Dear design office,

I run the survey group of a regional water board. We map dykes and flood meadows, and multicopters cover too little ground on a charge. We need a fixed-wing twin-motor survey drone, about six a year, built and mended by our own workshop.

It carries our mapping camera looking straight down: body 56 x 42 x 34 mm, lens 30 mm across and 20 mm long, 150 g. Later payloads on the same body may weigh up to 400 g. It should cruise at 65 km/h for 1.4 hours on a charge. Our chargers are for 14.4 V lithium-ion packs. The pilot wants a live forward picture.

There are no runways. One person launches it by hand, and it lands on its belly on grass or a hard track, sinking at up to 1.5 m/s, without harm to the lens. Expect wet grass and 0 to 35 °C.

Please keep the span under 1.5 m and the flying mass under 3.5 kg. With the wings off, the rest must lie in a van bay 1,100 x 550 mm. Wings should come off with one hand tool and no separate wiring, and the battery should change without tools.

Materials and bought parts should stay under 1,200 euros per aircraft, without the mapping camera. There is no money for moulds.

The workshop has a small mill and lathe, a sheet laser, a hot-wire foam cutter, a wood router, filament and resin printers (the filament ones build 250 x 210 mm and 210 mm high), a wire bender, a laminating bench and a bench for circuit boards. We buy from model shops, tube and sheet dealers, fastener merchants and electronics distributors.

Regards,
Survey group

The designer's answer:

## What a meadow without a runway asks

I enter 2.3 kg as the nominal mass, but counting the leads and fully laid skins I estimate 2.66 kg, and 2.9 kg with 400 g of payload. I size on 2.9 kg, or 28.4 N.

- **Launch:** with 0.26 m² of wing and a lift coefficient of 1.0, stall is √(28.4 / (0.61 × 0.26)) = 13.4 m/s. No throw reaches that, so thrust must finish the launch.
- **Pull-up:** 4 g, or 57 N on each half of the wing.
- **Landing:** ½ × 2.9 × 1.5² = 3.3 J.
- **Cruise:** at an assumed glide ratio of 8, 28.4 / 8 × 18 m/s = 64 W. At 65% drive efficiency, plus 10 W for electronics, that is about 110 W.

## Tail and wing, weighed against the van and the budget

| Choice | Option | At the brief's limits | Result |
|---|---|---|---|
| Layout | Flying wing | Its section lifts less (0.8); even scaled up to 1.5 m span it stalls at 13.4 m/s | No gain, and little room to shift the balance |
| | Twin booms behind the motors | 620 mm apart, in a 550 mm bay | Too wide |
| | One boom, flat tailplane | 72 mm above the ground on landing | Sweeps the grass |
| | One boom, V-tail | Tips rise 276 × sin 35° = 158 mm; 455 mm wide | Chosen |
| Wing | Moulded laminate | Needs moulds for six a year | No budget |
| | Hot-wired foam | Bays, channels and screw seats fitted by hand | Slow to repeat |
| | Printed shell on carbon tubes | No tooling; a broken panel is reprinted | Chosen |

The span is 1,340 mm. More would lower the stall speed, but adds skin and root bending. The wing outside the motors is 270 mm long and the printer 210 mm high, so it has a seam at y 440.

## Tubes carry, skins shape

The main spar is a 10 x 8 mm tube. Taken alone, with all lift at 0.30 m from the middle, it sees 17,100 N mm / 58 mm³ = 295 MPa. An 8 x 6 mm tube would see 498 MPa, which leaves less in hand for gusts and knocks. The main spar's strength has yet to be had from its dealer. A second tube, 8 x 6 mm and 101 mm behind, resists twist out to y 300; beyond it the skin does.

The main spar ends at y 400. Beyond it a 6 x 4 mm tube carries about 19 N × 0.124 m = 2.35 N m, or 138 MPa.

The wing panels' skins are one bead, drawn 0.5 mm. A second bead over both wings would add 0.39 m² × 0.4 mm × 1.27 = 0.20 kg.

The boom is 16 x 14 mm because of its wiring. A 4 mm sleeve crosses it for the clamp screw, and 8 x 2.8 mm servo plugs must pass beside that. A 14 x 12 mm tube leaves only 7.2 mm of height at the plug's far face.

## Landing on the camera's side

The camera sits near the balance point, so a heavier payload hardly shifts it. That puts the lens over the landing spot. An 8 mm foam sole lies under a printed skid, which spans two rails and the cross walls of a closed floor box. The belly is doubled from x 292 to 367.

If the foam halves and takes everything, the mean force is 3.3 J / 4 mm = 0.8 kN. The shell also gives, so I expect nearer 670 N on hard ground, and less on turf. A glass window sits 12 mm above the ground. The lens stays 3.6 mm from it, and 2.9 mm when the camera bottoms on its stop.

## Thrust, control and balance

Each 7 x 5 inch propeller should give about 11 N static, so thrust is 22 / 28.4 = 0.77 of the weight. It draws 21 A, within the motor's 25 A and the controller's 35 A.

With one motor dead, cruise thrust yaws by 3.6 N × 0.31 m = 1.1 N m. The tail can answer with about 200 Pa × 0.029 m² × 0.6 × 0.57 m = 2.0 N m. At launch it cannot: full thrust on one side yaws by up to 11 N × 0.31 m = 3.4 N m, so a motor lost there ends the flight, beside the thrower. The flight controller must therefore be set to start both motors only once the aircraft has left the hand, and to stop both if one fails in the launch; the delay costs height.

An aileron at full throw needs about 200 Pa × 0.012 m² × 0.048 m × 0.4 = 0.046 N m. Its servo is rated at 0.08 and stalls at 0.2; arm and horn are both 16 mm. The ruddervators are smaller and use the same servo.

The 850 g battery trims the balance. It stands in a shoe whose tooth drops into one of seven grooves, 6 mm apart. One step moves the balance 850 × 6 / 2,660 = 1.9 mm.

## Materials and processes at six a year

| Pieces | Material | Process | What it asks of the shape |
|---|---|---|---|
| Pod, nose, hatches, wing and fin panels, tips, control surfaces, tail cone | PETG | Filament printing | Stand on a rib, frame, spine or spigot; slopes instead of supports |
| Root fittings, locks, servo frames and covers, nacelles, mounts, cowls, nose ring, boom socket, hubs, trays, camera cradle, skid, horns | PETG | Filament printing | Bosses for inserts; tougher and more heat-proof than PLA |
| Spars, boom, hinge rods | Carbon fibre | Bought to length | Bores 0.3 mm over size where they slide |
| Pushrods | Stainless steel 304 | Cut and threaded M2 | Straight, 32 mm |
| Sole, camera pad | Foam | Laser cut | Flat outlines |
| Power board | FR4 | Etched and soldered | 30.5 mm hole pattern |

Motors, propellers, speed controllers, fuses, servos, flight controller, receivers, cameras and the 14.4 V, 194 Wh pack are catalogue parts.

## Leads that join as the wing slides on

Each wing needs two power cores, one throttle and three servo cores, which fill a six-pin plug at the root. Printed sleeves line it up before the pins meet. A 30 mm channel takes the leads outward. The speed controllers hang under the nacelles, in cowls that the airflow cools. The tail leads run through the boom to plugs behind a removable cone.

## Building and mending

1. Glue up each pod half, then close them round the boards, tray, cradle and boom socket; add skid, sole and camera.
2. Build each wing from the inner panel outward, with the aileron on its rod before the tip goes on; add nacelle, motor, speed controller and servo.
3. Build the tail on the boom and clamp it in its socket.
4. Fit the nose, push both spars through the pod, slide on the wings, set the battery and fit the propellers last, with the pack unplugged. The model's order still plugs it in before them, and has to change.

Four M3 screws from below release the wings. Servos and motors unscrew; a speed controller comes off when its cowl is unscrewed and its two cable ties are cut. Wing panels are glued to each other and to the outer spar, so a way to cut out a broken one has to be worked out.

## Check against the brief

- **Span under 1.5 m:** met, 1,340 mm.
- **Van bay:** met, 993 x 455 mm; the 800 and 600 mm spars are drawn out and laid lengthwise.
- **Under 3.5 kg:** met by estimate, 2.9 kg at full payload; to be weighed.
- **Camera, and payload to 400 g:** the body fits, 56 x 42 mm in a pocket of 56.6 x 42.6 mm. That the cradle holds 400 g in a landing isn't shown; the drops must include that load.
- **65 km/h for 1.4 h:** to be tested. 194 Wh × 0.8 / 110 W = 1.41 h, with no margin, and a pack near 0 °C gives less. If the flight falls short, the drag must come down or the pack grow.
- **14.4 V:** met.
- **Hand launch:** to be tested. The 13.4 m/s stall makes it the hardest moment of a flight, and the motors' late start must leave enough height, to be worked out from the measured thrust.
- **Belly landing:** to be tested by drops. More than about 7° nose-down, the bare belly touches first, so the drops must cover that too. A blade stopped upright clears hard ground by only 4 mm, which the foam gives up in a firm landing, so propellers will be lost. Folding blades are too long for the space ahead of the wing, so two spares of each hand travel along, and a struck propeller is changed before the next launch. This stays open: a deeper skid must lift the blades, or the survey group must accept such losses.
- **Live picture:** met, by a nose camera and transmitter.
- **Wings off with one tool:** met, a 2 mm hex key; the plugs part by themselves.
- **Battery without tools:** met; the hatch has a hook and a magnet, the pack two straps.
- **Wet grass, 0 to 35 °C:** not met yet, and to be tested. The speed controllers are lacquered. The other boards have yet to be, except for the barometer and the plugs' contacts, and the servos' cases have to be sealed with silicone at their joints and leads, and greased at the output shafts. The belly's cooling slots and the nose's two air inlets are open, though, so water can still reach the bare contacts. Each slot and inlet needs a baffle that turns water away and lets the air through, and its shape has to be worked out. The shells are PETG, as PLA softens near 60 °C and a closed van in the sun could warp it. PETG is less stiff, so the wing's twist has to be tested.
- **1,200 euros, no moulds:** not costed; the parts list must be priced before release. Printed shells, stock tubes and four equal servos serve it.
- **Six a year:** nothing needs tooling, but the hours of printing and gluing have still to be counted against two months for each aircraft.

Each motor feed has a 30 A fuse on the power board, above its 21 A draw. The pack's protection board alone would let 70 A through, twice what the wing plugs' pins bear.

The model below has no baffles at the belly's slots and the nose's inlets yet. To do next:

1. Try the motors' start and stop on the bench, without propellers: holds up release.
2. Measure the propellers' thrust before the launch tests: holds up release.
3. Test a wing's twist, and load it to the pull-up's 57 N: holds up release.
4. Work out the slots' and inlets' baffles and test the aircraft on wet grass: holds up release, as wet grass is in the brief.
5. Settle the skid's depth, make the drop tests and fly the 1.4 h: holds up release.
6. Price the parts list: holds up release.

design.py (build123d, millimetres) builds the pieces and their assembly, and ends with product, the parts list, where each made piece names the folder of its shop programs. Its other words: bodies: what moves as one, the first standing still; joins: how the copies of a body hold; joints: a tree, each at 0 in the pose drawn; loops: pins that close a linkage; cables: drawn only; order: each copy with the way it comes from, and how far; show: about six seconds of the product at work; yearly: how many are made in a year; spec: the ratings, loads, sizes and flows of such a product; drives: what moves each axis; tools: tool points with their payload; balances: it walks, flies, swims or balances. Part 1 of 4:

FILE: design.py
"""Twin-motor survey aircraft: printed shells on carbon tubes, V-tail, 1340 mm span.

The airframe's pieces share one origin: the nose's station on the boom's axis, x aft, y to the right wing, z up.
Fin pieces lie flat, with y along the fin.
"""

import functools
import math
from bisect import bisect
from itertools import accumulate

from build123d import *


# Printing and gluing
BOND, SEAM = 0.2, 0.1  # glue lines: in a seat, and between two flat ends
SLIDE = 0.3  # play of a tube in its bore
SNUG = 0.1  # play of a glued pin or bush that locates something
SKIN = 0.5  # wing and fin skins, webs and sleeves: one bead, laid 0.4 wide
POD_SKIN = 0.6  # one bead, laid 0.5 wide
POD_WALL = 1.1  # two such beads, where the landing's load passes
WALL = 0.9  # two beads
RIB = 0.6  # ribs and frames at the seams: two layers
EDGE = 0.8  # trailing edges
LEAD_IN = 0.4  # chamfer on tubes and on the holes that they enter
FAR = 400  # reach of a cut that goes right through

# Fasteners
M3, M3_CLEAR, M3_POCKET, M2_CLEAR, TAPPING_PILOT = 3, 3.4, 6.6, 2.2, 1.7
INSERT_D, INSERT_L, INSERT_HOLE, INSERT_BOSS = 4, 5, 6.6, 8  # heat-set insert M3 x 5
MAGNET_D, MAGNET_H = 6, 3
PIN_D, PIN_L, PIN_HOLE, PIN_BOSS, PIN_BOSS_L = 1.75, 8, 2, 4.2, 5  # alignment pins of filament

# Sections: per cent of the chord, height in per cent of the chord
E205_UPPER = [(1, 1.6), (4, 3.5), (10, 5.55), (20, 7.45), (34, 8.2), (50, 7.15), (70, 4.5), (85, 2.3), (100, 0)]  # Eppler 205
E205_LOWER = [(1, -1.2), (4, -1.85), (10, -2.3), (20, -2.45), (34, -2.2), (50, -1.75), (70, -1.15), (85, -0.65), (100, 0)]
FIN_HALF = [(1, 1.35), (5, 2.8), (15, 4.25), (30, 4.75), (50, 4.2), (70, 2.9), (85, 1.6), (100, 0)]  # symmetric, 9.5% thick

# Wing
ROOT_Y, PANEL_Y, TIP_Y = 150, 310, 580
SPLIT_Y = 440  # the outer wing is longer than the printer is high, so it has a seam in line with the aileron's
LIP_W, WING_PINS = 2, (8, 62)  # a glue lip at that seam; pins there and at the tip's, in per cent of the chord
ROOT_X, TIP_X, ROOT_CHORD, TIP_CHORD, WING_Z = 269, 299, 230, 160, 21
WING_DROP = 2.2  # incidence: per cent of the chord
ROOT_PLATE = 1.6
TIP_ROWS = [(TIP_Y, TIP_X, WING_Z, TIP_CHORD, 0), (612, 309, 25, 150, 13), (641, 332, 37, 129, 28), (666, 364, 54, 99, 42)]  # y, x, z of the leading edge, chord, tilt
TIP_CAP = [(0, 0, 100, 100), (2.5, 4, 93, 66), (5, 18, 66, 25)]  # out, back, per cent of chord and of thickness
MAIN_SPAR = dict(d=10, length=800, x=314, z=24.5)
REAR_SPAR = dict(d=8, length=600, x=415, z=22)
OUTER_SPAR = dict(d=6, length=430, x=329, z=24.5)
OUTER_SPAR_Y, TUBE_WALL = 154, 1
CHANNEL_X, CHANNEL_W, CHANNEL_Z = 365, 30, (17, 29)
OUTLET_X, OUTLET_SIZE = 367, (28, 22)  # the channel opens downward behind the nacelle; pointed, so that it prints unsupported
AFT_WEB_X = 455
LOCKS_X, LOCK_W, LOCK_END_Y, LOCK_SCREW_Y = (295, 430), 20, 167, 158
LOCK_SEAT_Z, TONGUE_Z, TONGUE_W = 17, 19.4, 10

# Ailerons
AILERON_END_Y, AILERON_HINGE_X, AILERON_GAP, END_GAP = 560, (435, 414.5), 6, 0.8
AILERON_ROD_D, AILERON_ROD_L, AILERON_ROD_IN = 3, 275, 7
BAY_Y, BAY_SIZE, BAY_R, BAY_WALL, BAY_Z, COVER_T, BAY_SCREWS = 446, (48, 66), 2.5, 1.6, 15.8, 1.6, (40, 58)
THROW = 25  # degrees each way
# Each control surface turns on two flanged bushes. They are glued in against a feeler, which sets the float whatever the prints' lengths
BUSH_WALL, BUSH_L, BUSH_RIM, BUSH_FLANGE, BUSH_PLAY, BUSH_FLOAT = 0.5, 5, 0.5, 0.5, 0.05, 0.2  # the float at each end lets a surface warm by 30 K beside its carbon spar

# Micro servo and linkage; the servo's origin is its output axis under the lugs
SERVO_X, SERVO_W, SERVO_Z, SERVO_R = (-17, 6), 12, (-16, 6), 1.2
LUG_X, LUG_HOLES, LUG_T, LUG_HOLE_D = (-21.5, 10.5), (-19.5, 8.5), 2, 2
LUG_PILOT = 1.45  # for the servo's own 1.7 mm screws, which leave a wall to its well
SERVO_MID, SERVO_LEAD = sum(SERVO_X) / 2, Vector(SERVO_X[1], 0, SERVO_Z[0] + 3)  # the lead leaves the end of the case
SERVO_CAP_Z, SPLINE_D, ARM_Z, ARM_T, ARM_L = 10, 4.8, 12, 1.8, 16
BAY_PLUG = (360, 422, 26)  # the aileron servo's plug, on a post of the cover
HORN_T, HORN_FOOT, HORN_SINK = 2, (3.5, 14.5), 1.5
BALL_D, BALL_H, LINK_L, LINK_THREAD, PUSHROD_D = 4.8, 6, 15, 9, 2  # M2 ball links
PUSHROD_L, PUSHROD_THREAD = 32, 12

# Nacelles, motors and propellers; both shafts lie at the wing's leading edge height, on the panel seam
MOTOR_FACE_X, MOTOR_L, MOTOR_D, MOTOR_CIRCLE = 243, 16.5, 33.4, 19  # 2806 outrunner, 19 x 19 pattern: four M3 on a 19 mm circle
SHAFT_D, SHAFT_L, HUB_T, PROP_HUB_D, PROP_R, PROP_PITCH = 5, 15, 7, 13, 89, 127
PROP_ANGLES = {1: 12, -1: 32}
BLADE_ROWS = [(4, 8, 4, 15), (16, 11, 2.8, 26), (28, 17, 2.2, 33), (40, 19.5, 1.9, None), (52, 18, 1.6, None), (65, 14.5, 1.3, None), (77, 11, 1, None), (PROP_R, 5, 0.7, None)]  # radius, chord, thickness, angle if not the pitch's
NACELLE_ROWS = [(MOTOR_FACE_X, 16, 16), (262, 16, 15.8), (280, 15.5, 14.5), (292, 11.5, 13), (304, 5, 11)]  # x, half width, half height
NACELLE_BORE, NACELLE_FLAT, NACELLE_SEAT, SPINE_W = 14.5, 14, 16.4, 8
SADDLE = [(270, 19), (283, 19), (301, 4)]  # x, half width
MOUNT_T, TAB_END_X, TAB_H, TAB_INNER, MOUNT_SCREW_X = 4.4, 262, 18, 11.4, 255
TAB_CORNER = 4  # the tabs' slots print without support
NACELLE_BOLT_X, NACELLE_BOLT_Z = 300, (9.5, 35)
PHASE_PITCH, PHASE_D = 2.4, 2.3  # the motor's 18 AWG leads
LEAD_OUT, LEAD_NOTCH, PHASE_Z = (2.4, 12.5), (9, 1.8), 0  # they leave its base downward (height, radius), pass a notch in the nacelle's lip and run aft under it
SHAFT_ROOM, AIR_WAY, AIR_WAY_X = 10, (15, 6.5), (258, 284)  # a hole in the mount clears the shaft's end screw; air passes on through the nacelle's floor
CONTROLLER_X, CONTROLLER_SIZE, CONTROLLER_Z = 327, (34, 17, 6), 2  # the speed controller hangs under the nacelle's tail
SHELF_W, SHELF_RIB, SHELF_RIB_Y = 18, 1.6, 6.8  # two ribs hold it off the wing, so that air passes both its faces
TIE_PITCH, TIE_W, TIE_T, TIE_RISE = 18, 2.5, 1, 2  # cable ties round it and through the ribs
COWL_Z, COWL_CORNER = -2.5, 2  # a cowl covers it, its plugs and the channel's outlet
COWL_ROWS = [(260, 6, COWL_Z), (282, 16, COWL_Z), (369, 16, COWL_Z), (387, 16, 15.5)]  # x, half width, underside
COWL_SCREW_X, COWL_SCREW_Y, COWL_BOSS, COWL_BOSS_H = 303, 11, 7.4, 3
COWL_VENT, COWL_VENT_PITCH = (11, 3.5), 8  # three slots in its back let out air and water
KEEPER_T, KEEPER_GAP, KEEPER_LAP = 1.6, 0.4, 1  # ribs in it stand behind the plugs, so that none backs out

# Pod: its middle outline (x, z), and rows from the middle to the wing's root
NOSE_Z, POD_TIP_X = -7, 645
CROWN = [(24, 27), (75, 48), (180, 64), (292, 66.5), (392, 58.5), (490, 43), (568, 25), (POD_TIP_X, 0)]
BELLY = [(24, -34), (75, -50), (180, -61), (292, -62), (392, -57), (490, -42), (568, -24), (POD_TIP_X, 0)]
POD_ROWS = [  # y; x, z of the leading edge; x, z of the trailing edge; per cent of the crown and of the belly; chord of the wing section blended in
    (0, 0, NOSE_Z, POD_TIP_X, 0, 100, 100, 0),
    (16, 3, -7, 615, -1, 97, 97, 0),
    (33, 19, -7, 580, -1, 89, 88, 0),
    (50, 63, -6, 550, 0, 76, 70, 15),
    (66, 130, -3, 531, 2, 59, 46, 55),
    (80, 190, 2, 521, 5, 40, 23, 110),
    (97, 235, 9, 513, 9, 22, 7, 170),
    (121, 261, 17, 504, 13, 7, 1, 216),
    (ROOT_Y, ROOT_X, WING_Z, ROOT_X + ROOT_CHORD, WING_Z - ROOT_CHORD * WING_DROP / 100, 0, 0, ROOT_CHORD),
]
SEAMS = (75, 180, 292, 367, 490, 620)
POD_SIDE_Y = ROOT_Y - ROOT_PLATE - 2 * SEAM
FRAME_W, KEEL_T, FLOOR_Z, FLOOR_END_X = 5, SEAM / 2 + POD_SKIN, -39, 462
BAY_WALL_Y, SPAR_PAD, RAIL_Y, FLANGE_W = 60, 2, 21, 4
FLOOR_RAMP, KEEL_FORK, BAY_FLANGE_W, THICK_BELLY_Z = 30, 10, 12, -20
PINS_Y, PIN_AHEAD = (52, 30), 1.4  # in the upper and in the lower skin; the last seam's sit further forward, as the pod narrows fast there
NOSE_SCREWS = [(25, 33.5), (27, -37.5)]  # y, z
NOSE_FLANGE, RING_T, RING_W, LENS_D, LENS_L = 4, INSERT_L, 6, 14, 15
VIDEO_Z, VIDEO_SHELF = -24, (38, 26, 2)  # the video transmitter's shelf reaches into the nose
NOSE_LEAD_Z = 18  # the nose camera's lead rises in a loop, so that it is plugged in with the nose off
INLET, INLET_D = ((0, 18.5, -28), (30, 11, -19)), 9  # from, to: ram air for the video transmitter and the pod
VENTS, VENT_SIZE, VENT_LEAN, FLOOR_VENT_Y = {1: (135, 42), 5: (520, 20)}, (26, 8), 35, 35  # cooling slots in the belly: section, x, y

# Hatches: half outlines (x, y)
HATCHES = {
    "front": [(101, 0), (104, 11), (113, 21.5), (135, 30.5), (187, 37), (238, 40.5), (258, 35.5), (266, 21), (268, 0)],
    "rear": [(320, 0), (321, 18), (327, 36), (342, 43.5), (367, 40), (405, 32), (440, 23), (458, 13), (464, 0)],
}
HATCH_T, HATCH_GAP, LEDGE_W, LEDGE_DEPTH, HATCH_FLOOR = 1.2, 0.3, 4.5, 3, 30
HATCH_FOCUS_Z = -30  # the edges point toward this height, and so stand square to the skin
NOTCH_R, NOTCH_DEPTH = 20, 1.5  # a fingernail lifts each hatch at its front end
MAGNETS_X, MAGNET_DEPTH, MAGNET_BOSS = {"front": 112, "rear": 331}, 6, 4.5  # there a magnet holds it
HOOK_W, HOOK = 8, [(-9, 0.3), (-1.5, 0.3), (-1.5, 4.2), (3, 3.5), (3, 4.9), (-4, 6.2)]  # its rear end hooks under the ledge: x from the ledge's edge, depth

# Inside the pod
# The neutral point is at x 350; the balance belongs at 324 to 334. The battery sets it, and moves 18 each way in steps that shift it by 2.
TRAY_X, TRAY_W, TRAY_T = (112, 258), 56, 3.2
BATTERY_X, BATTERY_SIZE = 185, (129, 44, 74)
SHOE_W, SHOE_T, SHOE_LIP, SHOE_TOOTH = 36, 1.6, (2.4, 6), (3, 1.6)  # the battery stands in a shoe, whose tooth lies in one of the tray's grooves
RACK_PITCH, RACK_GROOVES = 6, 7
STRAP_PITCH, STRAP_W, STRAP_T = 70, 16, 1.2
PATCH_SIZE = (9, 16, 2)  # hook and loop keeps the battery's own plug on its top, where two hands reach it
BATTERY_LEAD_BOW = 44  # the lead from there bows aside, so that it stays slack with the battery in the foremost groove
CAMERA_X, CAMERA_SIZE, CAMERA_LENS = 328, (56, 42, 34), (30, 20)
PAD_T, PAD_R, PAD_HOLE, PAD_SQUEEZE, PAD_GIVE = 3, 3, 36, 0.8, 0.7  # the camera is clamped on foam, which gives so much more before it meets its stop
CRADLE_T, CRADLE_WALL, CRADLE_H = 2.4, 1.6, 11
CLAMP_X, CLAMP_Y, CLAMP_W, CLAMP_T = 332, 25.5, 12, 3
BELLY_DEPTH, SOLE_T = 72, 8  # it lands on a foam sole, under a skid that lies on both rails and two cross walls
SOLE_X, SOLE_SIZE, SOLE_R, SOLE_HOLE, SOLE_MARGIN = 310, (138, 54), 26, 44, 1
WINDOW_D, WINDOW_T, WINDOW_Z, PORT_D = 34, 2, -60, 37  # a glass window closes the port, sunk in the skid
STACK_X, STACK_HOLES, DECK_X, DECK_W, DECK_T, DECK_BOSS_H = 408, 30.5, (374, 430), 44, 2, 7
BOARD_X, BOARD_W, BOARD_T, BOARD_R, BOARD_HOLE, SPACER_H = (-42, 38), 52, 1.6, 3, 3.2, 12
XT60_AT, XT30_AT, SUPPLY_AT = (-33, 0), (-31.5, 19), (32, 0)  # on the power board
FUSE_AT, FUSE_SIZE = (-31.5, 11), (10.1, 3.1, 3.1)  # each motor feed's fuse is soldered flat beside its socket
PROPS_AT = (-30, 10)  # posts under the board take the push on the battery's plug
BOARD_PINS = {"battery": (7.2, 4.5), "motor": (5, 1.8)}  # pitch and hole of the XT60 and XT30 sockets
CONNECTOR_Z, CONNECTOR_SIZE = 24.5, (23, 8)  # six-pin MPX plug at each wing's root
CONNECTOR_WALL, CONNECTOR_PLAY, CONNECTOR_SHOULDER = 1.2, 0.4, 1.75  # each half is glued in a sleeve, against a shoulder
GPS_X, GPS_Z, GPS_SIZE = 506, 12, (24, 24, 4)  # on the boom socket, far from battery, magnets and video transmitter
VIDEO_SIZE, RADIO_SIZE, RADIO_XY = (24, 24, 7), (18, 12, 4), (348, -29.5)
PLUGS = {  # along x, along y, the socket's height, how deep the plug goes in, the plug's grip
    "battery": (16, 8.2, 13, 7.5, 9),  # XT60
    "motor": (10.2, 5.2, 10, 5.5, 7),  # XT30
    "supply": (5.8, 17.4, 7, 5, 3),  # JST XH, six ways
    "signal": (4.6, 8, 4.5, 3, 2.5),  # JST GH
    "servo": (9.2, 4, 7, 6, 8),  # three pins at 2.54 mm
    "phase": (13.4, 5.2, 9, 5, 6),  # MR30
    "wing": (*CONNECTOR_SIZE, 10, 6, 10),  # MPX, six pins
}
SERVO_PLUG_SLIM = 1.2  # a servo plug's grip is so much smaller than its socket

# Boom and tail
BOOM_D, BOOM_X, BOOM_L = 16, 492, 435
SOCKET_D, SOCKET_END_X, BOOM_SCREW_X, BOOM_SCREW_Z, BOOM_BOSS = 22, 596, 568, (-16.5, 13), 10
JAW_X, JAW_SLIT, BOOM_WASHER = (540, 578), 1, (9, 0.8, 3.2)  # the cross screw draws the socket's slit upper half onto the boom
BOOM_SLEEVE = (4, 15.4, 3.1)  # a tube glued across the boom keeps that screw from the servo leads
HUB_PIN_X, HUB_PIN_D, HUB_PIN_Z = 775, 3, (-14, 11)  # a pin from below clocks the tail on the boom
HUB_DOWEL_D, HUB_DOWEL_L, HUB_DOWEL_Y = 2, 10, 15  # a dowel in each fin's stub sets the hub's parts to each other
BOOM_STOP_D, BOOM_STOP_L = 13, 2.5  # the boom's end seats in a cone, whose bore keeps the leads off its edge
TAIL_PLUG_X, TAIL_WEB_T, TAIL_LEAD_Y = 941, 1.2, 4  # the tail servos plug into extension leads on a web behind it
HUB_X, HUB_R, COLLAR_R, COLLAR_END_X, CONE_END_X, HUB_WALL = (760, 876, 960), 15, 10.5, 783, 990, WALL
GROOVE_W, GROOVE_DEPTH, CONE_VENT = 0.5, 0.3, 2  # the collar's seams, and the hole in the cone's tip
SPIGOT_L, CONE_SCREW_X, CONE_SCREW_TURN, CONE_SCREW_R = 12, 954, 50, 15.3  # the cone comes off for the servo leads
SKID = [(880, -14), (897, -23), (911, -31), (927, -34), (941, -29), (954, -14)]
SKID_T, SKID_EDGE, SKID_BEVEL_Z = 3, 1.6, -27
DIHEDRAL = 35
FIN_Y = (33, 153, 251)  # seams, from the boom's axis
FIN_X, FIN_CHORD, FIN_HINGE_X = (823, 907), (137, 82), (921, 961.5)  # at the first and at the last seam
FIN_TIP_ROWS = [(FIN_Y[2], FIN_X[1], 100), (260, 911, 100), (267, 917, 96), (272, 926, 82), (276, 944, 45)]  # y, leading edge, per cent of the thickness
RUDDER_SEAM_Y, RUDDER_GAP = 157, 4.6
FIN_SPAR_D, FIN_SPAR_BORE, FIN_SPAR_Y, FIN_SPARS = 4, 2.5, 10, {"long": (894, 260), "short": (838, 60)}  # x where it starts, length
RUDDER_ROD_D, RUDDER_ROD_L, RUDDER_ROD_Y = 2, 240, 25
TAIL_SERVO_X, TAIL_SERVO_Y = 878, 25.5
LEAD_ROOM = 1.5  # a well is longer than its servo, which goes in against the front with its 1.2 mm lead flat behind it, then slides back
PLUG_WAY, PLUG_WAY_AT = (18, 9.6), (886, 7.3)  # under the rear lug the lead turns, and passes with its plug into the hub
TAIL_SERVO_Z = ARM_L - BALL_H / 2 - ARM_T - ARM_Z

SIDES = (1, -1)
X, Y, Z = Vector(1, 0, 0), Vector(0, 1, 0), Vector(0, 0, 1)
ALL = (-FAR, 3 * FAR)
CUT, KEEP = Mode.SUBTRACT, Mode.INTERSECT
ON_BASE = (Align.CENTER, Align.CENTER, Align.MIN)


# ---------------------------------------------------------------- lines and features


def curve(knots, values):
    """The natural cubic spline through the values, as a function."""
    steps = [b - a for a, b in zip(knots, knots[1:])]
    slopes = [(b - a) / h for a, b, h in zip(values, values[1:], steps)]
    rows = [(0, 0)]
    for k in range(1, len(steps)):
        pivot = 2 * (steps[k - 1] + steps[k]) - steps[k - 1] * rows[-1][0]
        rows.append((steps[k] / pivot, (6 * (slopes[k] - slopes[k - 1]) - steps[k - 1] * rows[-1][1]) / pivot))
    bends = [0]
    for factor, rest in reversed(rows):
        bends.insert(0, rest - factor * bends[0])

    def at(t):
        k = min(max(bisect(knots, t) - 1, 0), len(steps) - 1)
        b = (t - knots[k]) / steps[k]
        a = 1 - b
        return a * values[k] + b * values[k + 1] + ((a**3 - a) * bends[k] + (b**3 - b) * bends[k + 1]) * steps[k] ** 2 / 6

    return at


def profile(upper, lower, length):
    """Height of a round-nosed section at s, which runs from -1 (lower trailing edge) to 1 (upper); s squared is the share of the length."""
    knots = [-math.sqrt(x / length) for x, _ in reversed(lower)] + [0] + [math.sqrt(x / length) for x, _ in upper]
    return curve(knots, [z for _, z in reversed(lower)] + [0] + [z for _, z in upper])


def fair(rows):
    """The row at any place between the given ones, which count 0, 1, 2 and so on."""
    columns = [curve(range(len(rows)), column) for column in zip(*rows)]
    return lambda v: [column(v) for column in columns]


def spread(first, last, count):
    return [first + (last - first) * k / (count - 1) for k in range(count)]


def between(t, knots, values):
    return values[0] + (values[1] - values[0]) * (t - knots[0]) / (knots[1] - knots[0])


def around(middle, width):
    return middle - width / 2, middle + width / 2


def solve(function, value, low, high):
    """Where a rising function reaches the value, or high if it never does."""
    for _ in range(40):
        middle = (low + high) / 2
        low, high = (middle, high) if function(middle) < value else (low, middle)
    return low


def inset(points, by):
    """A line of points moved to its right."""
    moved = []
    for k, (u, v) in enumerate(points):
        a, b = points[max(k - 1, 0)], points[min(k + 1, len(points) - 1)]
        length = math.dist(a, b)
        moved.append((u + by * (b[1] - a[1]) / length, v - by * (b[0] - a[0]) / length))
    return moved


def spline(points):
    return Edge.make_spline([Vector(p) for p in points], parameters=list(range(len(points))))


def closed(*edges):
    """The wire of these edges, with straight lines across the gaps."""
    gaps = [(a @ 1, b @ 0) for a, b in zip(edges, edges[1:] + edges[:1])]
    return Wire([e for edge, (a, b) in zip(edges, gaps) for e in ([edge, Edge.make_line(a, b)] if (a - b).length > 1e-6 else [edge])])


def station(x):
    """The plane across the aircraft at x, drawn in (y, z)."""
    return Plane.YZ.offset(x)


def side_plane(y):
    """The plane along the aircraft at y, drawn in (x, z)."""
    return Plane.XZ.offset(-y)


def block(xs, ys, zs, mode=Mode.ADD):
    """Feature: a box between these bounds."""
    with Locations(Vector(sum(xs), sum(ys), sum(zs)) / 2):
        Box(*(abs(b - a) for a, b in (xs, ys, zs)), mode=mode)


def peg(start, way, d, length, mode=Mode.ADD):
    """Feature: a cylinder from a point along a direction."""
    with Locations(Plane(origin=start, z_dir=way)):
        Cylinder(d / 2, length, align=ON_BASE, mode=mode)


def bore(start, way, d, length):
    peg(start, way, d, length, CUT)


def pointed_slot(length, width, rotation=0):
    """Feature of a sketch: a slot whose ends close at 45 degrees."""
    tip, half = length / 2, width / 2
    Polygon((-tip, 0), (half - tip, -half), (tip - half, -half), (tip, 0), (tip - half, half), (half - tip, half), rotation=rotation, align=None)


def pin_boss(point, way, run_out):
    """Feature: a boss for an alignment pin, which runs out into the skin."""
    peg(point - way * 2, way, PIN_BOSS, PIN_BOSS_L + 2)
    ends = ((point + way * PIN_BOSS_L, PIN_BOSS), (run_out, 1))
    loft([Face(Wire.make_circle(d / 2, Plane(at, x_dir=Z, z_dir=way))) for at, d in ends], ruled=True)


def pin_hole(point, way, mode=CUT):
    peg(point - way * (PIN_L / 2 + BOND), way, PIN_HOLE, PIN_L + 2 * BOND, mode)


def spar_web(start, way, d, length):
    """Feature: a sleeve for a spar, on a web from skin to skin."""
    with BuildSketch(Plane(start, x_dir=Z, z_dir=way)) as web:
        Circle((d + SLIDE) / 2 + SKIN)
        Rectangle(FAR, WALL)
    extrude(web.sketch, length)


def mirrored(right):
    with BuildPart() as left:
        add(right)
        mirror(about=Plane.XZ, mode=Mode.REPLACE)
    return left.part


# ---------------------------------------------------------------- aerofoils

E205 = profile(E205_UPPER, E205_LOWER, 100)
FIN_FOIL = profile(FIN_HALF, [(x, -z) for x, z in FIN_HALF], 100)
SOLID_NOSE, SOLID_TAIL = 1, 6  # a hollow section is solid so far from its leading and from its trailing edge


def wing_foil(s):
    return E205(s) - WING_DROP * s * s


def foil_point(foil, chord, s, depth=0.0):
    """A point (x, z) of a section whose leading edge is at the origin, depth under its skin."""
    return inset([(chord * t * t, chord * foil(t) / 100 + EDGE / 2 * t * abs(t)) for t in (s - 1e-4, s, s + 1e-4)], depth)[1]


def foil_face(plane, foil, chord, depth=0.0, nose=SOLID_NOSE, tail=SOLID_TAIL):
    """A section: its outline, grown if depth is negative, or the room inside a skin of that depth."""
    run = lambda first, last, count: spline([foil_point(foil, chord, s, depth) for s in spread(first, last, count)])
    if depth <= 0:
        return plane * Face(closed(run(-1, 1, 29)))
    start, end = math.sqrt(nose / chord), math.sqrt(1 - tail / chord)
    return plane * Face(closed(run(-end, -start, 13), run(start, end, 13)))


def flap_face(plane, foil, chord, start, depth=0.0):
    """A control surface's section from so far behind the leading edge: round-nosed, or the room inside its skin."""
    first, last = (math.sqrt(x / chord) for x in (start, chord - SOLID_TAIL * bool(depth)))
    lower, upper = (spline([foil_point(foil, chord, s, depth) for s in spread(a, b, 6)]) for a, b in ((-last, -first), (first, last)))
    if depth:
        return plane * Face(closed(lower, upper))
    low, high = lower @ 1, upper @ 0
    return plane * Face(closed(lower, Edge.make_three_point_arc(low, (low + high) / 2 - X * (high - low).length / 2, high), upper))


def wing_at(y):
    """Plane, section and chord of the wing at y."""
    x, chord = (between(y, (ROOT_Y, TIP_Y), ends) for ends in ((ROOT_X, TIP_X), (ROOT_CHORD, TIP_CHORD)))
    return Plane((x, y, WING_Z), x_dir=X, z_dir=-Y), wing_foil, chord


def fin_at(y):
    x, chord = (between(y, FIN_Y[::2], ends) for ends in (FIN_X, FIN_CHORD))
    return Plane((x, y, 0), x_dir=X, z_dir=-Y), FIN_FOIL, chord


def taper(surface_at, ys, depth=0.0):
    """The wing or fin between two stations, or the room in it."""
    with BuildPart() as solid:
        loft([foil_face(*surface_at(y), depth) for y in ys], ruled=True)
    return solid.part


def under_wing(y, share, depth):
    """The point so far under the wing's upper skin, at so many per cent of the chord."""
    plane, foil, chord = wing_at(y)
    return plane.from_local_coords(foil_point(foil, chord, math.sqrt(share / 100), depth))


def wing_pins(y):
    return [under_wing(y, share, PIN_BOSS / 2 + SEAM) for share in WING_PINS]


def hinge_point(surface_at, x, y):
    """Half way between the skins."""
    plane, foil, chord = surface_at(y)
    s = math.sqrt((x - plane.origin.X) / chord)
    return Vector(x, y, plane.origin.Z + chord * (foil(s) + foil(-s)) / 200)


AILERON_HINGE = [hinge_point(wing_at, x, y) for x, y in zip(AILERON_HINGE_X, (PANEL_Y, AILERON_END_Y))]
RUDDER_HINGE = [hinge_point(fin_at, x, y) for x, y in zip(FIN_HINGE_X, FIN_Y[::2])]
AILERON_AXIS, RUDDER_AXIS = ((b - a).normalized() for a, b in (AILERON_HINGE, RUDDER_HINGE))


def on_hinge(hinge, y):
    return between(y, (hinge[0].Y, hinge[1].Y), hinge)


AILERON_ROD_AT, RUDDER_ROD_AT = on_hinge(AILERON_HINGE, PANEL_Y - AILERON_ROD_IN), on_hinge(RUDDER_HINGE, RUDDER_ROD_Y)
AILERON_SERVO_AT = Vector(CHANNEL_X - SERVO_MID, BAY_Y, BAY_Z + COVER_T + SERVO_W / 2)
AILERON_HORN_Y = BAY_Y + ARM_Z + ARM_T - HORN_T / 2
RUDDER_HORN_Y = TAIL_SERVO_Y + ARM_L + BALL_H / 2 + HORN_T / 2


def bush_places(hinge, ys, rod_d, spot_faced):
    """Where the flanges of a surface's two bushes lie, and the way into the surface. The fixed faces at ys stand askew to the hinge."""
    axis = (hinge[1] - hinge[0]).normalized()
    skew = (rod_d / 2 + BUSH_WALL + BUSH_RIM + SLIDE * spot_faced) * abs(axis.X) / axis.Y
    return [(on_hinge(hinge, y) + axis * way * (BUSH_FLOAT + (-skew if spot_faced else skew)), axis * way) for y, way in zip(ys, SIDES)]


AILERON_BUSHES = bush_places(AILERON_HINGE, (PANEL_Y - SEAM / 2, AILERON_END_Y), AILERON_ROD_D, False)
RUDDER_BUSHES = bush_places(RUDDER_HINGE, (FIN_Y[0] - SEAM / 2, FIN_Y[2] + SEAM / 2), RUDDER_ROD_D, True)


def flap_cutout(hinge, gap, ys):
    """Feature: takes away what lies behind a line so far ahead of the hinge."""
    with BuildSketch() as plan:
        Polygon(*[(on_hinge(hinge, y).X - gap, y) for y in ys[::-1]], *[(hinge[0].X + FAR, y) for y in ys], align=None)
    extrude(plan.sketch, FAR, both=True, mode=CUT)


# ---------------------------------------------------------------- the pod's surface

POD_FAIR, LAST_ROW = fair([(-y, *row) for y, *row in POD_ROWS[:0:-1]] + POD_ROWS), len(POD_ROWS) - 1
MIDDLE_LINE = profile(*([(x, z - between(x, (0, POD_TIP_X), (NOSE_Z, 0))) for x, z in line] for line in (CROWN, BELLY)), POD_TIP_X)
POD_SOLID_TAIL = 8


def pod_row(v):
    return POD_FAIR(LAST_ROW + v)


def pod_point(v, s):
    y, x0, z0, x1, z1, crown, belly, chord = pod_row(v)
    share = (crown + belly + (crown - belly) * s / math.hypot(s, 0.15)) / 200
    return Vector(x0 + (x1 - x0) * s * s, y, z0 + (z1 - z0) * s * s + share * MIDDLE_LINE(s) + chord * E205(s) / 100 + EDGE / 2 * s * abs(s))


def pod_inner_point(v, s):
    along = pod_point(v, s + 1e-4) - pod_point(v, s - 1e-4)
    across = pod_point(v + 1e-3, s) - pod_point(v - 1e-3, s) if 0 < v < LAST_ROW else Y
    return pod_point(v, s) + across.cross(along).normalized() * POD_SKIN


@functools.cache
def pod_body(hollow=False):
    """The right half of the pod from the middle to the wing's root, or the room in its skin."""
    sections = []
    for v in spread(0, LAST_ROW, 2 * LAST_ROW + 1):
        row = pod_row(v)
        end = math.sqrt(1 - hollow * POD_SOLID_TAIL / (row[3] - row[1]))
        sections.append(closed(spline([(pod_inner_point if hollow else pod_point)(v, s) for s in spread(-end, end, 29)])))
    return Solid.make_loft(sections)


def pod_skin_at(x, v, upper):
    """(y, z) of the upper (1) or lower (-1) skin at a station."""
    row = pod_row(v)
    point = pod_point(v, upper * math.sqrt(max(x - row[1], 0) / (row[3] - row[1])))
    return point.Y, point.Z


def pod_outline(x, depth):
    """The half section at a station, so far inside the skin, as its upper and lower line."""
    last = solve(lambda v: pod_row(v)[1], x, 0, LAST_ROW)
    rows = spread(0, last, 11) if x > ROOT_X else [last * math.sin(math.radians(a)) for a in spread(0, 82, 11)]
    upper = inset([pod_skin_at(x, v, 1) for v in rows], depth)
    lower = inset([pod_skin_at(x, v, -1) for v in reversed(rows)], depth)
    return [(0, upper[0][1]), *upper[1:]], [*lower[:-1], (0, lower[-1][1])]


def pod_face(x, depth):
    return station(x) * Face(closed(*map(spline, pod_outline(x, depth))))


def under_skin(x, y, upper, depth):
    """The point of a station that lies depth inside the skin at y."""
    v = solve(lambda v: pod_row(v)[0], y, 0, LAST_ROW)
    return Vector(x, *inset([pod_skin_at(x, v + upper * step, upper) for step in (-0.01, 0, 0.01)], depth)[1])


def pin_places(seam):
    return [(y if seam < SEAMS[4] or upper < 0 else PINS_Y[1], upper) for y, upper in zip(PINS_Y, SIDES)]


def pin_points(seam):
    return [under_skin(seam, y, upper, PIN_BOSS / 2 + SEAM) - X * PIN_AHEAD * (seam == SEAMS[4]) for y, upper in pin_places(seam)]


def magnet_point(x):
    """Where the hatch's magnet meets the pod's."""
    return Vector(x, 0, round(pod_skin_at(x, 0, 1)[1] - MAGNET_DEPTH))


def hatch_prism(hatch, depth):
    """All that lies over the pod's shoulders within a hatch's outline, less depth."""
    half = HATCHES[hatch]
    line = inset([(half[1][0], -half[1][1]), *half, (half[-2][0], -half[-2][1])], depth)[1:-1]
    knots = [0, *accumulate(map(math.dist, line, line[1:]))]
    with BuildPart() as prism:
        sections = []
        for z in (HATCH_FLOOR, 3 * HATCH_FLOOR):
            spreads = [(z - HATCH_FOCUS_Z) / (under_skin(x, y, 1, 0).Z - HATCH_FOCUS_Z) for x, y in line]
            points = [Vector(x, y * wider, z) for (x, y), wider in zip(line, spreads)]
            sections.append(Face(closed(Edge.make_spline(points, tangents=[Y * spreads[0], -Y * spreads[-1]], parameters=knots, scale=False))))
        loft(sections, ruled=True)
    return prism.part


def hatch_layer(hatch, inward, depth):
    """The same, but only what lies above a surface depth under the skin."""
    with BuildPart() as layer:
        add(hatch_prism(hatch, inward))
        add(Pos(0, -BOND, -depth) * pod_body(), mode=CUT)
    return layer.part


# ---------------------------------------------------------------- pod

HALF_Y = (SEAM / 2, POD_SIDE_Y)
POD_SPANS = {  # where each section starts and ends, the end that it is printed on first
    1: (SEAMS[0], SEAMS[1] - SEAM / 2),
    2: (SEAMS[2] - SEAM / 2, SEAMS[1] + SEAM / 2),
    3: (SEAMS[2] + SEAM / 2, SEAMS[3] - SEAM / 2),
    4: (SEAMS[4] - SEAM / 2, SEAMS[3] + SEAM / 2),
    5: (SEAMS[4] + SEAM / 2, SEAMS[5]),
}
POD_HATCHES, POD_MAGNETS = {1: "front", 2: "front", 3: "rear", 4: "rear"}, (1, 3)
AFT_OPENING = (36, 28)  # half axes of the hole in the last frames


def pod_frame(x, way):
    """A flat frame inside the skin at the end of a section."""
    with BuildPart() as frame:
        block((x - way, x + way * RIB), ALL, ALL)
        if x < SEAMS[3]:
            extrude(pod_face(x, FRAME_W), 2 * RIB, both=True, mode=CUT)
        else:
            with BuildSketch(station(x)):
                Ellipse(*AFT_OPENING)
            extrude(amount=2 * RIB, both=True, mode=CUT)
    return frame.part


def pod_lip(x, way):
    """A frame with a sloping back, which prints unsupported at the top of a section."""
    land, foot = x + way * RIB, x + way * (RIB + FRAME_W + 2)
    with BuildPart() as lip:
        block((x - way, foot), ALL, ALL)
        loft([pod_face(land, FRAME_W), pod_face(foot, -1)], ruled=True, mode=CUT)
        extrude(pod_face(land, FRAME_W), 3 * RIB, dir=X * -way, mode=CUT)
    return lip.part


def middle_flange(xs, zs, width):
    """A flange inside the skin, along the seam between the halves."""
    line = inset([(point.X, point.Z) for point in (pod_point(0, s) for s in spread(-0.9, 0.9, 29))], FLANGE_W)
    with BuildPart() as flange:
        block(xs, (-1, width), zs)
        extrude(side_plane(0) * Face(closed(spline(line))), 2 * width + 1, both=True, mode=CUT)
    return flange.part


def pin_bosses(x, way):
    """Feature: bosses for the alignment pins of one of the pod's seams."""
    seam = round(x)
    for point, (y, upper) in zip(pin_points(seam), pin_places(seam)):
        pin_boss(point, X * way, under_skin(seam + way * 3 * PIN_BOSS_L, y, upper, -POD_SKIN))


FLOOR_LINE = [(TRAY_X[0] - FLOOR_RAMP, FLOOR_Z - FLOOR_RAMP), (TRAY_X[0], FLOOR_Z), (SEAMS[5], FLOOR_Z)]  # its front slopes down to the belly


def stringer(ys):
    """Feature: a wall from the belly up to the floor."""
    with BuildSketch(side_plane(ys[0])) as wall:
        Polygon(*FLOOR_LINE, (SEAMS[5], FLOOR_Z - FLOOR_RAMP), align=None)
    extrude(wall.sketch, ys[1] - ys[0], dir=Y)


def pod_floor():
    """Feature: the floor, from skin to skin. With the belly it makes a closed box."""
    with BuildSketch(side_plane(-1)) as floor:
        Polygon(*FLOOR_LINE, *[(x + POD_SKIN / 2, z - POD_SKIN) for x, z in reversed(FLOOR_LINE)], align=None)
    extrude(floor.sketch, ROOT_Y, dir=Y)


def pod_section(number):
    """One of the five sections of the pod's right half: skin, frames, keel, hatch seat and what it carries."""
    foot, top = POD_SPANS[number]
    way = 1 if top > foot else -1
    hatch, spar = POD_HATCHES.get(number), {3: MAIN_SPAR, 4: REAR_SPAR}.get(number)
    seams = [(x, w) for x, w in ((foot, way), (top, -way)) if round(x) in SEAMS[1:5]]

    with BuildPart() as structure:
        if hatch:
            add(pod_lip(top, -way))
        else:
            block(ALL, (-1, KEEL_T), ALL)
            with BuildSketch(), Locations((BOOM_SCREW_X, 0)):  # the wall of the cross screw's pocket
                pointed_slot(2 * M3_POCKET, M3_POCKET + 2 * WALL)
            extrude(amount=FAR)
            for x in spread(foot - 1, SOCKET_END_X, 5):  # a gusset between keel and crown
                with BuildSketch(station(x)), Locations(pod_skin_at(x, 0, 1)):
                    Rectangle(4, 4, rotation=45)
            loft()
            add(boom_socket_body(BOND + POD_SKIN))  # a cradle for the boom socket
            with BuildSketch(Plane.XZ):  # room over it for the satellite receiver and for the clamp's jaw
                low, high, over = -2 * JAW_SLIT, 2 * GPS_Z, BOOM_SCREW_Z[1] + 2
                ramp, end = GPS_X + GPS_SIZE[0] / 2 + 4, SOCKET_END_X + 2
                Polygon((foot - 2, low), (end, low), (end, over), (ramp + high - over, over), (ramp, high), (foot - 2, high), align=None)
            extrude(amount=FAR, both=True, mode=CUT)
            block((foot - 1, foot + RIB), ALL, around(0, GPS_Z))  # a bar across the frame steadies the socket's front
        add(pod_frame(foot, way))
        if number in POD_MAGNETS:
            magnet = magnet_point(MAGNETS_X[hatch])
            beam = ((foot - way, magnet.X + way * (MAGNET_BOSS + 1)), (-1, MAGNET_BOSS + 1))
            block(*beam, (magnet.Z - MAGNET_BOSS, FAR))
        elif hatch:  # a strip along the crown backs the ledge over the hatch's hook
            add(middle_flange((foot - way, HATCHES[hatch][-1][0]), (0, FAR), MAGNET_BOSS + 1))
        if number in (1, 2, 4):
            stringer((-1, KEEL_T))
        for seam in seams:
            pin_bosses(*seam)
        if hatch:  # floor, rail and a cross wall at each seam, under the battery tray and over the belly skid
            pod_floor()
            stringer(around(RAIL_Y, POD_WALL if spar else POD_SKIN))
            for x, inward in seams:
                if x < FLOOR_END_X:
                    block((x - inward, x + inward * RIB), ALL, (-FAR, FLOOR_Z))
        if number == 3:  # a flange on the side wall's front edge, and a forked keel between the camera's port and the rear cross wall
            block((foot - way, foot + way * RIB), around(BAY_WALL_Y, BAY_FLANGE_W), ALL)
            with BuildSketch(side_plane(-1)), Locations((top - RIB - 1, FLOOR_Z - KEEL_FORK)):
                Polygon((0, 0), (-KEEL_FORK, KEEL_FORK), (RIB + 2, KEEL_FORK), (RIB + 2, -2 * KEEL_FORK), (-2 * KEEL_FORK, -2 * KEEL_FORK), align=None)
            extrude(amount=1 + KEEL_T, dir=Y)
        if spar:  # the side wall that carries the spars
            with BuildSketch(Plane.XY.offset(FLOOR_Z)):  # solid where floor and belly close in on each other
                edge = [(x, pod_row(solve(lambda v: pod_skin_at(x, v, -1)[1], FLOOR_Z - 2.2, 0, LAST_ROW))[0]) for x in spread(SEAMS[2] - 1, FLOOR_END_X, 8)]
                Polygon(*edge, (FLOOR_END_X, -1), (SEAMS[5], -1), (SEAMS[5], ROOT_Y), (edge[0][0], ROOT_Y), align=None)
            extrude(amount=FAR, dir=-Z)
            block(ALL, around(BAY_WALL_Y, POD_WALL), ALL)
            with Locations(Plane((spar["x"], BAY_WALL_Y, spar["z"]), x_dir=Z, z_dir=Y)):  # a pad where the spar bears
                Cone(spar["d"] / 2 + 2 * SPAR_PAD, spar["d"] / 2 + SPAR_PAD, SPAR_PAD, align=ON_BASE)
            block(around(CHANNEL_X, CHANNEL_W), around(BAY_WALL_Y, 2 * POD_WALL), around(CONNECTOR_Z - 4, CHANNEL_W), CUT)
        if number > 1:
            block(ALL, (POD_SIDE_Y - POD_SKIN, FAR), ALL)
        if number == 1:
            for y, z in NOSE_SCREWS:
                peg((foot - 1, y, z), X, INSERT_BOSS + 2, RIB + 1)

    with BuildPart() as room:
        add(pod_body(hollow=True))
        block((foot, top), HALF_Y, ALL, KEEP)
        if number == 3:  # the belly has a second bead over the skid
            with BuildPart(mode=CUT):
                block((foot - 1, top + 1), (0, ROOT_Y), (-BELLY_DEPTH, THICK_BELLY_Z))
                add(Pos(0, (POD_SKIN - POD_WALL) / 2, POD_WALL - POD_SKIN) * pod_body(hollow=True), mode=CUT)
        add(structure.part, mode=CUT)
        if hatch:
            add(hatch_layer(hatch, -LEDGE_DEPTH, LEDGE_DEPTH), mode=CUT)
        else:  # the tail end closes on the boom socket in a cone
            with Locations(station(foot - 1)):
                length = SOCKET_END_X - foot
                Cone(SOCKET_D / 2 - 4 + length, SOCKET_D / 2 - 4, length, align=ON_BASE, mode=KEEP)

    with BuildPart() as openings:
        for x, _ in seams:
            for point in pin_points(round(x)):
                pin_hole(point, X, Mode.ADD)
        if hatch:
            add(hatch_prism(hatch, LEDGE_W))
        if number in POD_MAGNETS:
            block(*beam, (0, magnet.Z - BOND / 2), CUT)
            peg(magnet, -Z, MAGNET_D + BOND, MAGNET_H + BOND / 2)
        if number == 1:
            for y, z in NOSE_SCREWS:
                peg((foot - 1, y, z), X, M3_CLEAR, RIB + 2)
        if number in VENTS:
            with BuildSketch(Plane(under_skin(*VENTS[number], -1, 0), x_dir=X, z_dir=Z.rotate(Axis.X, VENT_LEAN))):
                SlotOverall(*VENT_SIZE)
            extrude(amount=VENT_SIZE[1] / (2 if hatch else 1), both=True)
        if number == 1:  # a slot in the floor lets the air down to the vent
            with BuildSketch(Plane.XY.offset(FLOOR_Z)), Locations((VENTS[1][0], FLOOR_VENT_Y)):
                pointed_slot(sum(VENT_SIZE), VENT_SIZE[1])
            extrude(amount=WALL, both=True)
        if number == 3:  # the mapping camera's port, pointed so that it prints unsupported
            radius = PORT_D / 2 + BOND
            with BuildSketch(Plane.XY.offset(FLOOR_Z + 1)), Locations((CAMERA_X, 0)):
                Circle(radius)
                Rectangle(radius, radius, rotation=-45, align=Align.MIN)
            extrude(amount=-FAR)
        if spar:
            peg((spar["x"], BAY_WALL_Y - 5, spar["z"]), Y, spar["d"] + SLIDE, FAR)
            block(around(CHANNEL_X, CHANNEL_W), (POD_SIDE_Y - 16, FAR), around(CONNECTOR_Z, CONNECTOR_SIZE[1] + 4))
        if number == 5:
            add(boom_socket_body(BOND))
            peg((foot, 0, 0), X, BOOM_D + SLIDE, FAR)
            with Locations(station(SOCKET_END_X + BOND)):
                Cone(SOCKET_D / 2 + BOND, BOOM_D / 2 - 1, 4, align=ON_BASE)
            peg((BOOM_SCREW_X, 0, 0), Z, M3_POCKET, FAR)

    with BuildPart() as section:
        add(pod_body())
        if not hatch:
            peg((SOCKET_END_X, 0, 0), X, BOOM_D + SLIDE + 2 * WALL, top - SOCKET_END_X + 1)
        block((foot, top), HALF_Y, ALL, KEEP)
        if hatch:
            add(hatch_layer(hatch, 0, HATCH_T + BOND), mode=CUT)
        add(room.part, mode=CUT)
        add(openings.part, mode=CUT)
    return section.part


def nose_pockets(grow, mode):
    """Feature: the open pockets in which the nose's screws lie."""
    with BuildSketch(station(SEAMS[0] - NOSE_FLANGE + 5 * grow)) as pockets:
        for y, z in NOSE_SCREWS:
            outward = Vector(y, 1.5 * z).normalized()
            with Locations(Vector(y, z) + outward * M3_POCKET):
                SlotCenterToCenter(2 * M3_POCKET, M3_POCKET + 2 * grow, rotation=math.degrees(math.atan2(outward.Y, outward.X)))
    extrude(pockets.sketch, -SEAMS[0], mode=mode)


@functools.cache
def make_right_nose():
    span = (-1, SEAMS[0])
    with BuildPart() as room:
        add(pod_body(hollow=True))
        block(span, HALF_Y, ALL, KEEP)
        with Locations(Plane((LENS_L - LENS_D / 2, 0, NOSE_Z), x_dir=Y, z_dir=X)):  # the camera's seat
            Cone(LENS_D / 2 - 1, LENS_D / 2 - 1 + SEAMS[0], SEAMS[0], align=ON_BASE, mode=KEEP)
        add(pod_lip(SEAMS[0], -1), mode=CUT)
        add(middle_flange((LENS_L, SEAMS[0]), ALL, KEEL_T), mode=CUT)
        nose_pockets(1.2, CUT)
    with BuildPart() as nose:
        add(pod_body())
        block(span, HALF_Y, ALL, KEEP)
        add(room.part, mode=CUT)
        nose_pockets(0, CUT)
        for y, z in NOSE_SCREWS:
            bore((SEAMS[0], y, z), -X, M3_CLEAR, NOSE_FLANGE)
        bore((-1, 0, NOSE_Z), X, LENS_D + SLIDE, LENS_L)
        bore(INLET[0], Vector(INLET[1]) - INLET[0], INLET_D, math.dist(*INLET))
        chamfer(nose.edges(Select.LAST).filter_by(GeomType.BSPLINE), 1)
    return nose.part


def hatch_half(hatch):
    """Half a hatch, with a spine along its seam, a magnet in front and a hook behind."""
    (front, _), *_, (back, _) = HATCHES[hatch]
    magnet, ledge = magnet_point(MAGNETS_X[hatch]), back - LEDGE_W
    under_crown = lambda x, depth, y=0: (x, under_skin(x, y, 1, 0).Z - depth)
    with BuildPart() as underside:
        add(Pos(0, 0, -HATCH_T) * pod_body())
        block((front - 5, back + 5), (SEAM / 4, FAR), (HATCH_FLOOR - 5, FAR), KEEP)
        line = [under_crown(x, MAGNET_DEPTH - 1.5) for x in spread(magnet.X, ledge - 3, 6)]
        spine = closed(spline(line), Edge.make_line((line[-1][0], FAR), (line[0][0], FAR)))
        extrude(side_plane(0) * Face(spine), HATCH_T, dir=Y, mode=CUT)
        peg(magnet + Z * BOND / 2, Z, 2 * MAGNET_BOSS, 2 * MAGNET_DEPTH, CUT)
        with BuildSketch(Plane.XZ):
            Polygon(*[under_crown(ledge + x, depth, HOOK_W / 2) for x, depth in reversed(HOOK)], align=None)
        extrude(amount=HOOK_W / 2, both=True, mode=CUT)
    with BuildPart() as half:
        add(pod_body())
        add(hatch_prism(hatch, HATCH_GAP), mode=KEEP)
        block(ALL, HALF_Y, ALL, KEEP)
        add(underside.part, mode=CUT)
        bore(magnet, Z, MAGNET_D + BOND, MAGNET_H + BOND / 2)
        bore((front + HATCH_GAP + NOTCH_DEPTH - NOTCH_R, 0, 0), Z, 2 * NOTCH_R, FAR)
    return half.part


RING_X = SEAMS[0] + RIB + BOND / 2

def make_nose_ring():
    """Carries the nose's inserts, and a shelf for the video transmitter."""
    with BuildPart() as ring:
        extrude(pod_face(RING_X, POD_SKIN + 2 * BOND), RING_T, dir=X)
        with BuildPart(mode=CUT):
            extrude(pod_face(RING_X, RING_W), RING_T, dir=X)
            block(ALL, ALL, (VIDEO_Z - VIDEO_SHELF[2], VIDEO_Z), CUT)
        for y, z in NOSE_SCREWS:
            peg((RING_X, y, z), X, INSERT_BOSS, RING_T)
            bore((RING_X, y, z), X, INSERT_D, RING_T)
        block((RING_X - VIDEO_SHELF[0], RING_X), (0, VIDEO_SHELF[1] / 2), (VIDEO_Z - VIDEO_SHELF[2], VIDEO_Z))
        block(ALL, ALL, (magnet_point(MAGNETS_X["front"]).Z - MAGNET_BOSS - SLIDE, FAR), CUT)
        mirror(about=Plane.XZ)
    return ring.part


def boom_socket_body(grow=0.0):
    """The socket's outside, or its seat in the pod. A fin takes the cross screw and keeps it from turning."""
    low, high = BOOM_SCREW_Z[0] - grow, BOOM_SCREW_Z[1] + grow
    ramp, end = around(BOOM_SCREW_X, BOOM_BOSS + 2 * grow)
    with BuildPart() as body:
        peg((SEAMS[4] - grow, 0, 0), X, SOCKET_D + 2 * grow, SOCKET_END_X - SEAMS[4] + 2 * grow)
        with BuildSketch(Plane.XZ):
            Polygon((ramp - 16, 0), (ramp, low), (end, low), (end + 16, 0), (end, high), (ramp, high), align=None)
        extrude(amount=BOOM_BOSS / 2 + grow, both=True)
    return body.part


def make_boom_socket():
    """Glued in by its lower half. A slit frees the upper half as a jaw, which the cross screw closes on the boom."""
    (root, tip), half, rise = JAW_X, JAW_SLIT / 2, SOCKET_D
    with BuildPart() as socket:
        add(boom_socket_body())
        block((SEAMS[4], GPS_X + GPS_SIZE[0] / 2), around(0, GPS_SIZE[1] - 6), (0, GPS_Z))
        bore((BOOM_X, 0, 0), X, BOOM_D + BOND, FAR)
        bore((0, 0, 0), X, BOOM_D - 3 * TUBE_WALL, 2 * FAR)
        chamfer(socket.edges().filter_by(GeomType.CIRCLE).group_by(Axis.X)[-1].sort_by(SortBy.RADIUS)[0], 0.8)
        with BuildSketch(Plane.XZ):  # the slit runs out at 45 degrees, so that it prints unsupported
            Polygon((root, -half), (tip + half, -half), (tip + rise + JAW_SLIT, rise), (tip + rise - JAW_SLIT, rise), (tip - half, half), (root, half), align=None)
            with Locations((root, 0)):
                Circle(JAW_SLIT)
        extrude(amount=SOCKET_D, both=True, mode=CUT)
        bore((BOOM_SCREW_X, 0, -FAR / 2), Z, M3_CLEAR, FAR)
        bore((BOOM_SCREW_X, 0, BOOM_SCREW_Z[0]), Z, INSERT_D, INSERT_L + 0.5)
    return socket.part


def make_belly_skid():
    """Fills the room between the belly and the flat sole. The window is glued in from below, against a shoulder."""
    sole, top, seat = SOLE_T - BELLY_DEPTH, WINDOW_Z + WINDOW_T, (WINDOW_D + BOND) / 2
    clear, collar = CAMERA_LENS[0] / 2 + 0.7, top + 2.4
    with BuildPart() as skid:
        with BuildSketch(Plane.XY.offset(sole)), Locations((SOLE_X, 0)):
            RectangleRounded(*(size + 2 * SOLE_MARGIN for size in SOLE_SIZE), SOLE_R + SOLE_MARGIN)
        extrude(amount=FLOOR_Z - sole)
        block(ALL, (0, FAR), ALL, KEEP)
        add(Pos(0, -SEAM, -BOND) * pod_body(), mode=CUT)
        mirror(about=Plane.XZ)
        peg((CAMERA_X, 0, sole), Z, PORT_D, collar - sole)
        with BuildSketch(Plane.XZ), Locations((CAMERA_X, 0)):
            Polygon((0, sole), (seat + 3, sole), (seat, sole + 3), (seat, top - BOND / 2), (clear, top + seat - clear), (clear, collar), (0, collar), align=None)
        revolve(axis=Axis((CAMERA_X, 0, 0), Z), mode=CUT)
    return skid.part


def make_landing_sole():
    """Closed-cell foam, renewed when worn. It halves in a firm landing, 3 J, which keeps the force near 420 N on turf and 670 N on hard ground."""
    with BuildPart() as sole:
        with BuildSketch():
            RectangleRounded(*SOLE_SIZE, SOLE_R)
            with Locations((CAMERA_X - SOLE_X, 0)):
                Circle(SOLE_HOLE / 2, mode=CUT)
        extrude(amount=SOLE_T)
    return sole.part


TRAY_Z, WAISTS_X = FLOOR_Z, around(BATTERY_X, STRAP_PITCH)


def make_battery_tray():
    """Glued flat on the floor. The straps pass under its two waists, and its grooves take the shoe's tooth."""
    (front, back), half = TRAY_X, TRAY_W / 2
    with BuildPart() as tray:
        with BuildSketch(Plane.XY.offset(TRAY_Z)) as plan:
            Polygon((front, 6 - half), (front + 16, -half), (back, -half), (back, half), (front + 16, half), (front, half - 6), align=None)
            fillet(plan.vertices(), 3)
            with Locations(*[(x, 0) for x in WAISTS_X]), GridLocations(0, 2 * TRAY_W, 1, 2):
                RectangleRounded(STRAP_W + 14, 2 * TRAY_W - BATTERY_SIZE[1] + BOND, 2, mode=CUT)
            with Locations((front + 12, 0), (back - 12, 0)), GridLocations(0, RAIL_Y, 1, 2):
                SlotOverall(16, 11, mode=CUT)
        extrude(amount=TRAY_T)
        for x in WAISTS_X:
            block(around(x, STRAP_W + 10), ALL, (TRAY_Z, TRAY_Z + STRAP_T + 2 * BOND), CUT)
        with BuildSketch(Plane.XY.offset(TRAY_Z + TRAY_T)), Locations((BATTERY_X, 0)), GridLocations(RACK_PITCH, 0, RACK_GROOVES, 1):
            Rectangle(SHOE_TOOTH[0] + 2 * BOND, SHOE_W + 2 * SLIDE)
        extrude(amount=-SHOE_TOOTH[1] - BOND, mode=CUT)
    return tray.part


def make_battery_shoe():
    """Taped under the battery, with a lip at each end. Origin under its middle."""
    inside = BATTERY_SIZE[0] + 2 * BOND
    with BuildPart() as shoe:
        with BuildSketch(Plane.XZ) as outline:
            Rectangle(inside + 2 * SHOE_LIP[0], SHOE_T + SHOE_LIP[1], align=(Align.CENTER, Align.MIN))
            with Locations((0, SHOE_T)):
                Rectangle(inside, SHOE_LIP[1], align=(Align.CENTER, Align.MIN), mode=CUT)
            Rectangle(*SHOE_TOOTH, align=(Align.CENTER, Align.MAX))
            heights = outline.vertices().group_by(Axis.Y)
            chamfer(heights[0] + heights[-1], LEAD_IN)
        extrude(amount=SHOE_W / 2, both=True)
    return shoe.part


BOARD_Z = TRAY_Z + DECK_BOSS_H
FLIGHT_CONTROLLER_Z = BOARD_Z + BOARD_T + SPACER_H
STACK_POINTS = [Vector(STACK_X + i * STACK_HOLES / 2, j * STACK_HOLES / 2, 0) for i in SIDES for j in SIDES]


def make_controller_plate():
    """Four bosses on the 30.5 mm flight controller pattern."""
    with BuildPart() as plate:
        with BuildSketch(Plane.XY.offset(TRAY_Z)):
            with Locations((sum(DECK_X) / 2, 0)):
                RectangleRounded(DECK_X[1] - DECK_X[0], DECK_W, 4)
            with Locations((STACK_X - 4, 0)):
                SlotOverall(42, 20, mode=CUT)
        extrude(amount=DECK_T)
        for point in STACK_POINTS:
            peg(point + Z * TRAY_Z, Z, INSERT_BOSS - 0.5, DECK_BOSS_H)
            bore(point + Z * TRAY_Z, Z, INSERT_D, DECK_BOSS_H)
        for side in SIDES:
            peg((STACK_X + PROPS_AT[0], side * PROPS_AT[1], TRAY_Z), Z, 5, DECK_BOSS_H)
    return plate.part


PAD_Z = FLOOR_Z + CRADLE_T
CAMERA_Z = PAD_Z + PAD_T - PAD_SQUEEZE
CLAMP_Z = CAMERA_Z + CAMERA_SIZE[2]


def make_camera_cradle():
    """Glued on the floor, over both rails. Its walls locate the camera, and a collar round the lens stops it 2.9 short of the window."""
    pocket, lens = [size + 2 * SLIDE for size in CAMERA_SIZE[:2]], CAMERA_LENS[0] + 4 * SLIDE
    with BuildPart() as cradle:
        with BuildSketch(Plane.XY.offset(FLOOR_Z)), Locations((CAMERA_X, 0)):
            RectangleRounded(*(size + 2 * CRADLE_WALL for size in pocket), PAD_R + SLIDE + CRADLE_WALL)
        extrude(amount=CRADLE_H)
        for side in SIDES:
            peg((CLAMP_X, side * CLAMP_Y, FLOOR_Z), Z, INSERT_BOSS, CLAMP_Z - FLOOR_Z)
            bore((CLAMP_X, side * CLAMP_Y, CLAMP_Z), -Z, INSERT_D, INSERT_HOLE)
        with BuildSketch(Plane.XY.offset(PAD_Z)), Locations((CAMERA_X, 0)):
            RectangleRounded(*pocket, PAD_R + SLIDE)
            Rectangle(pocket[0], lens, align=(Align.MAX, Align.CENTER))  # the lens comes in from the front
        extrude(amount=CRADLE_H, mode=CUT)
        peg((CAMERA_X, 0, PAD_Z), Z, PAD_HOLE - 2 * SLIDE, CAMERA_Z - PAD_GIVE - PAD_Z)
        bore((CAMERA_X, 0, FLOOR_Z), Z, lens, CRADLE_H)
    return cradle.part


def make_camera_clamp():
    """A bar across the camera's top, screwed down on the cradle's posts."""
    with BuildPart() as clamp:
        with BuildSketch():
            SlotOverall(2 * CLAMP_Y + INSERT_BOSS + 2, CLAMP_W, rotation=90)
            with GridLocations(0, 2 * CLAMP_Y, 1, 2):
                Circle(M3_CLEAR / 2, mode=CUT)
        extrude(amount=CLAMP_T)
    return clamp.part


def make_camera_pad():
    """Foam under the mapping camera, drawn unsqueezed."""
    with BuildPart() as pad:
        with BuildSketch():
            RectangleRounded(*CAMERA_SIZE[:2], PAD_R)
            Circle(PAD_HOLE / 2, mode=CUT)
        extrude(amount=PAD_T)
    return pad.part


def root_sheet(y):
    """Feature: a plate of the wing's root section from y outward, with holes for the spars."""
    _, foil, chord = wing_at(ROOT_Y)
    extrude(foil_face(Plane((ROOT_X, y, WING_Z), x_dir=X, z_dir=-Y), foil, chord), ROOT_PLATE, dir=Y)
    for spar in (MAIN_SPAR, REAR_SPAR):
        bore((spar["x"], y, spar["z"]), Y, spar["d"] + SLIDE, ROOT_PLATE)


CONNECTOR_Y = list(accumulate((ROOT_Y - SEAM, PLUGS["wing"][2], PLUGS["wing"][4])))  # the socket's back, where it meets the plug, the plug's back
CONNECTOR_SEAT = SLIDE / 2


def connector_sleeve(*steps, mode=Mode.ADD):
    """Feature: the MPX plug's outline from station to station, given as (y, grown by)."""
    outlines = [Plane((CHANNEL_X, y, CONNECTOR_Z), x_dir=X, z_dir=Y) * Face(Wire.make_rect(*(size + 2 * grow for size in CONNECTOR_SIZE))) for y, grow in steps]
    loft(outlines, ruled=True, mode=mode)
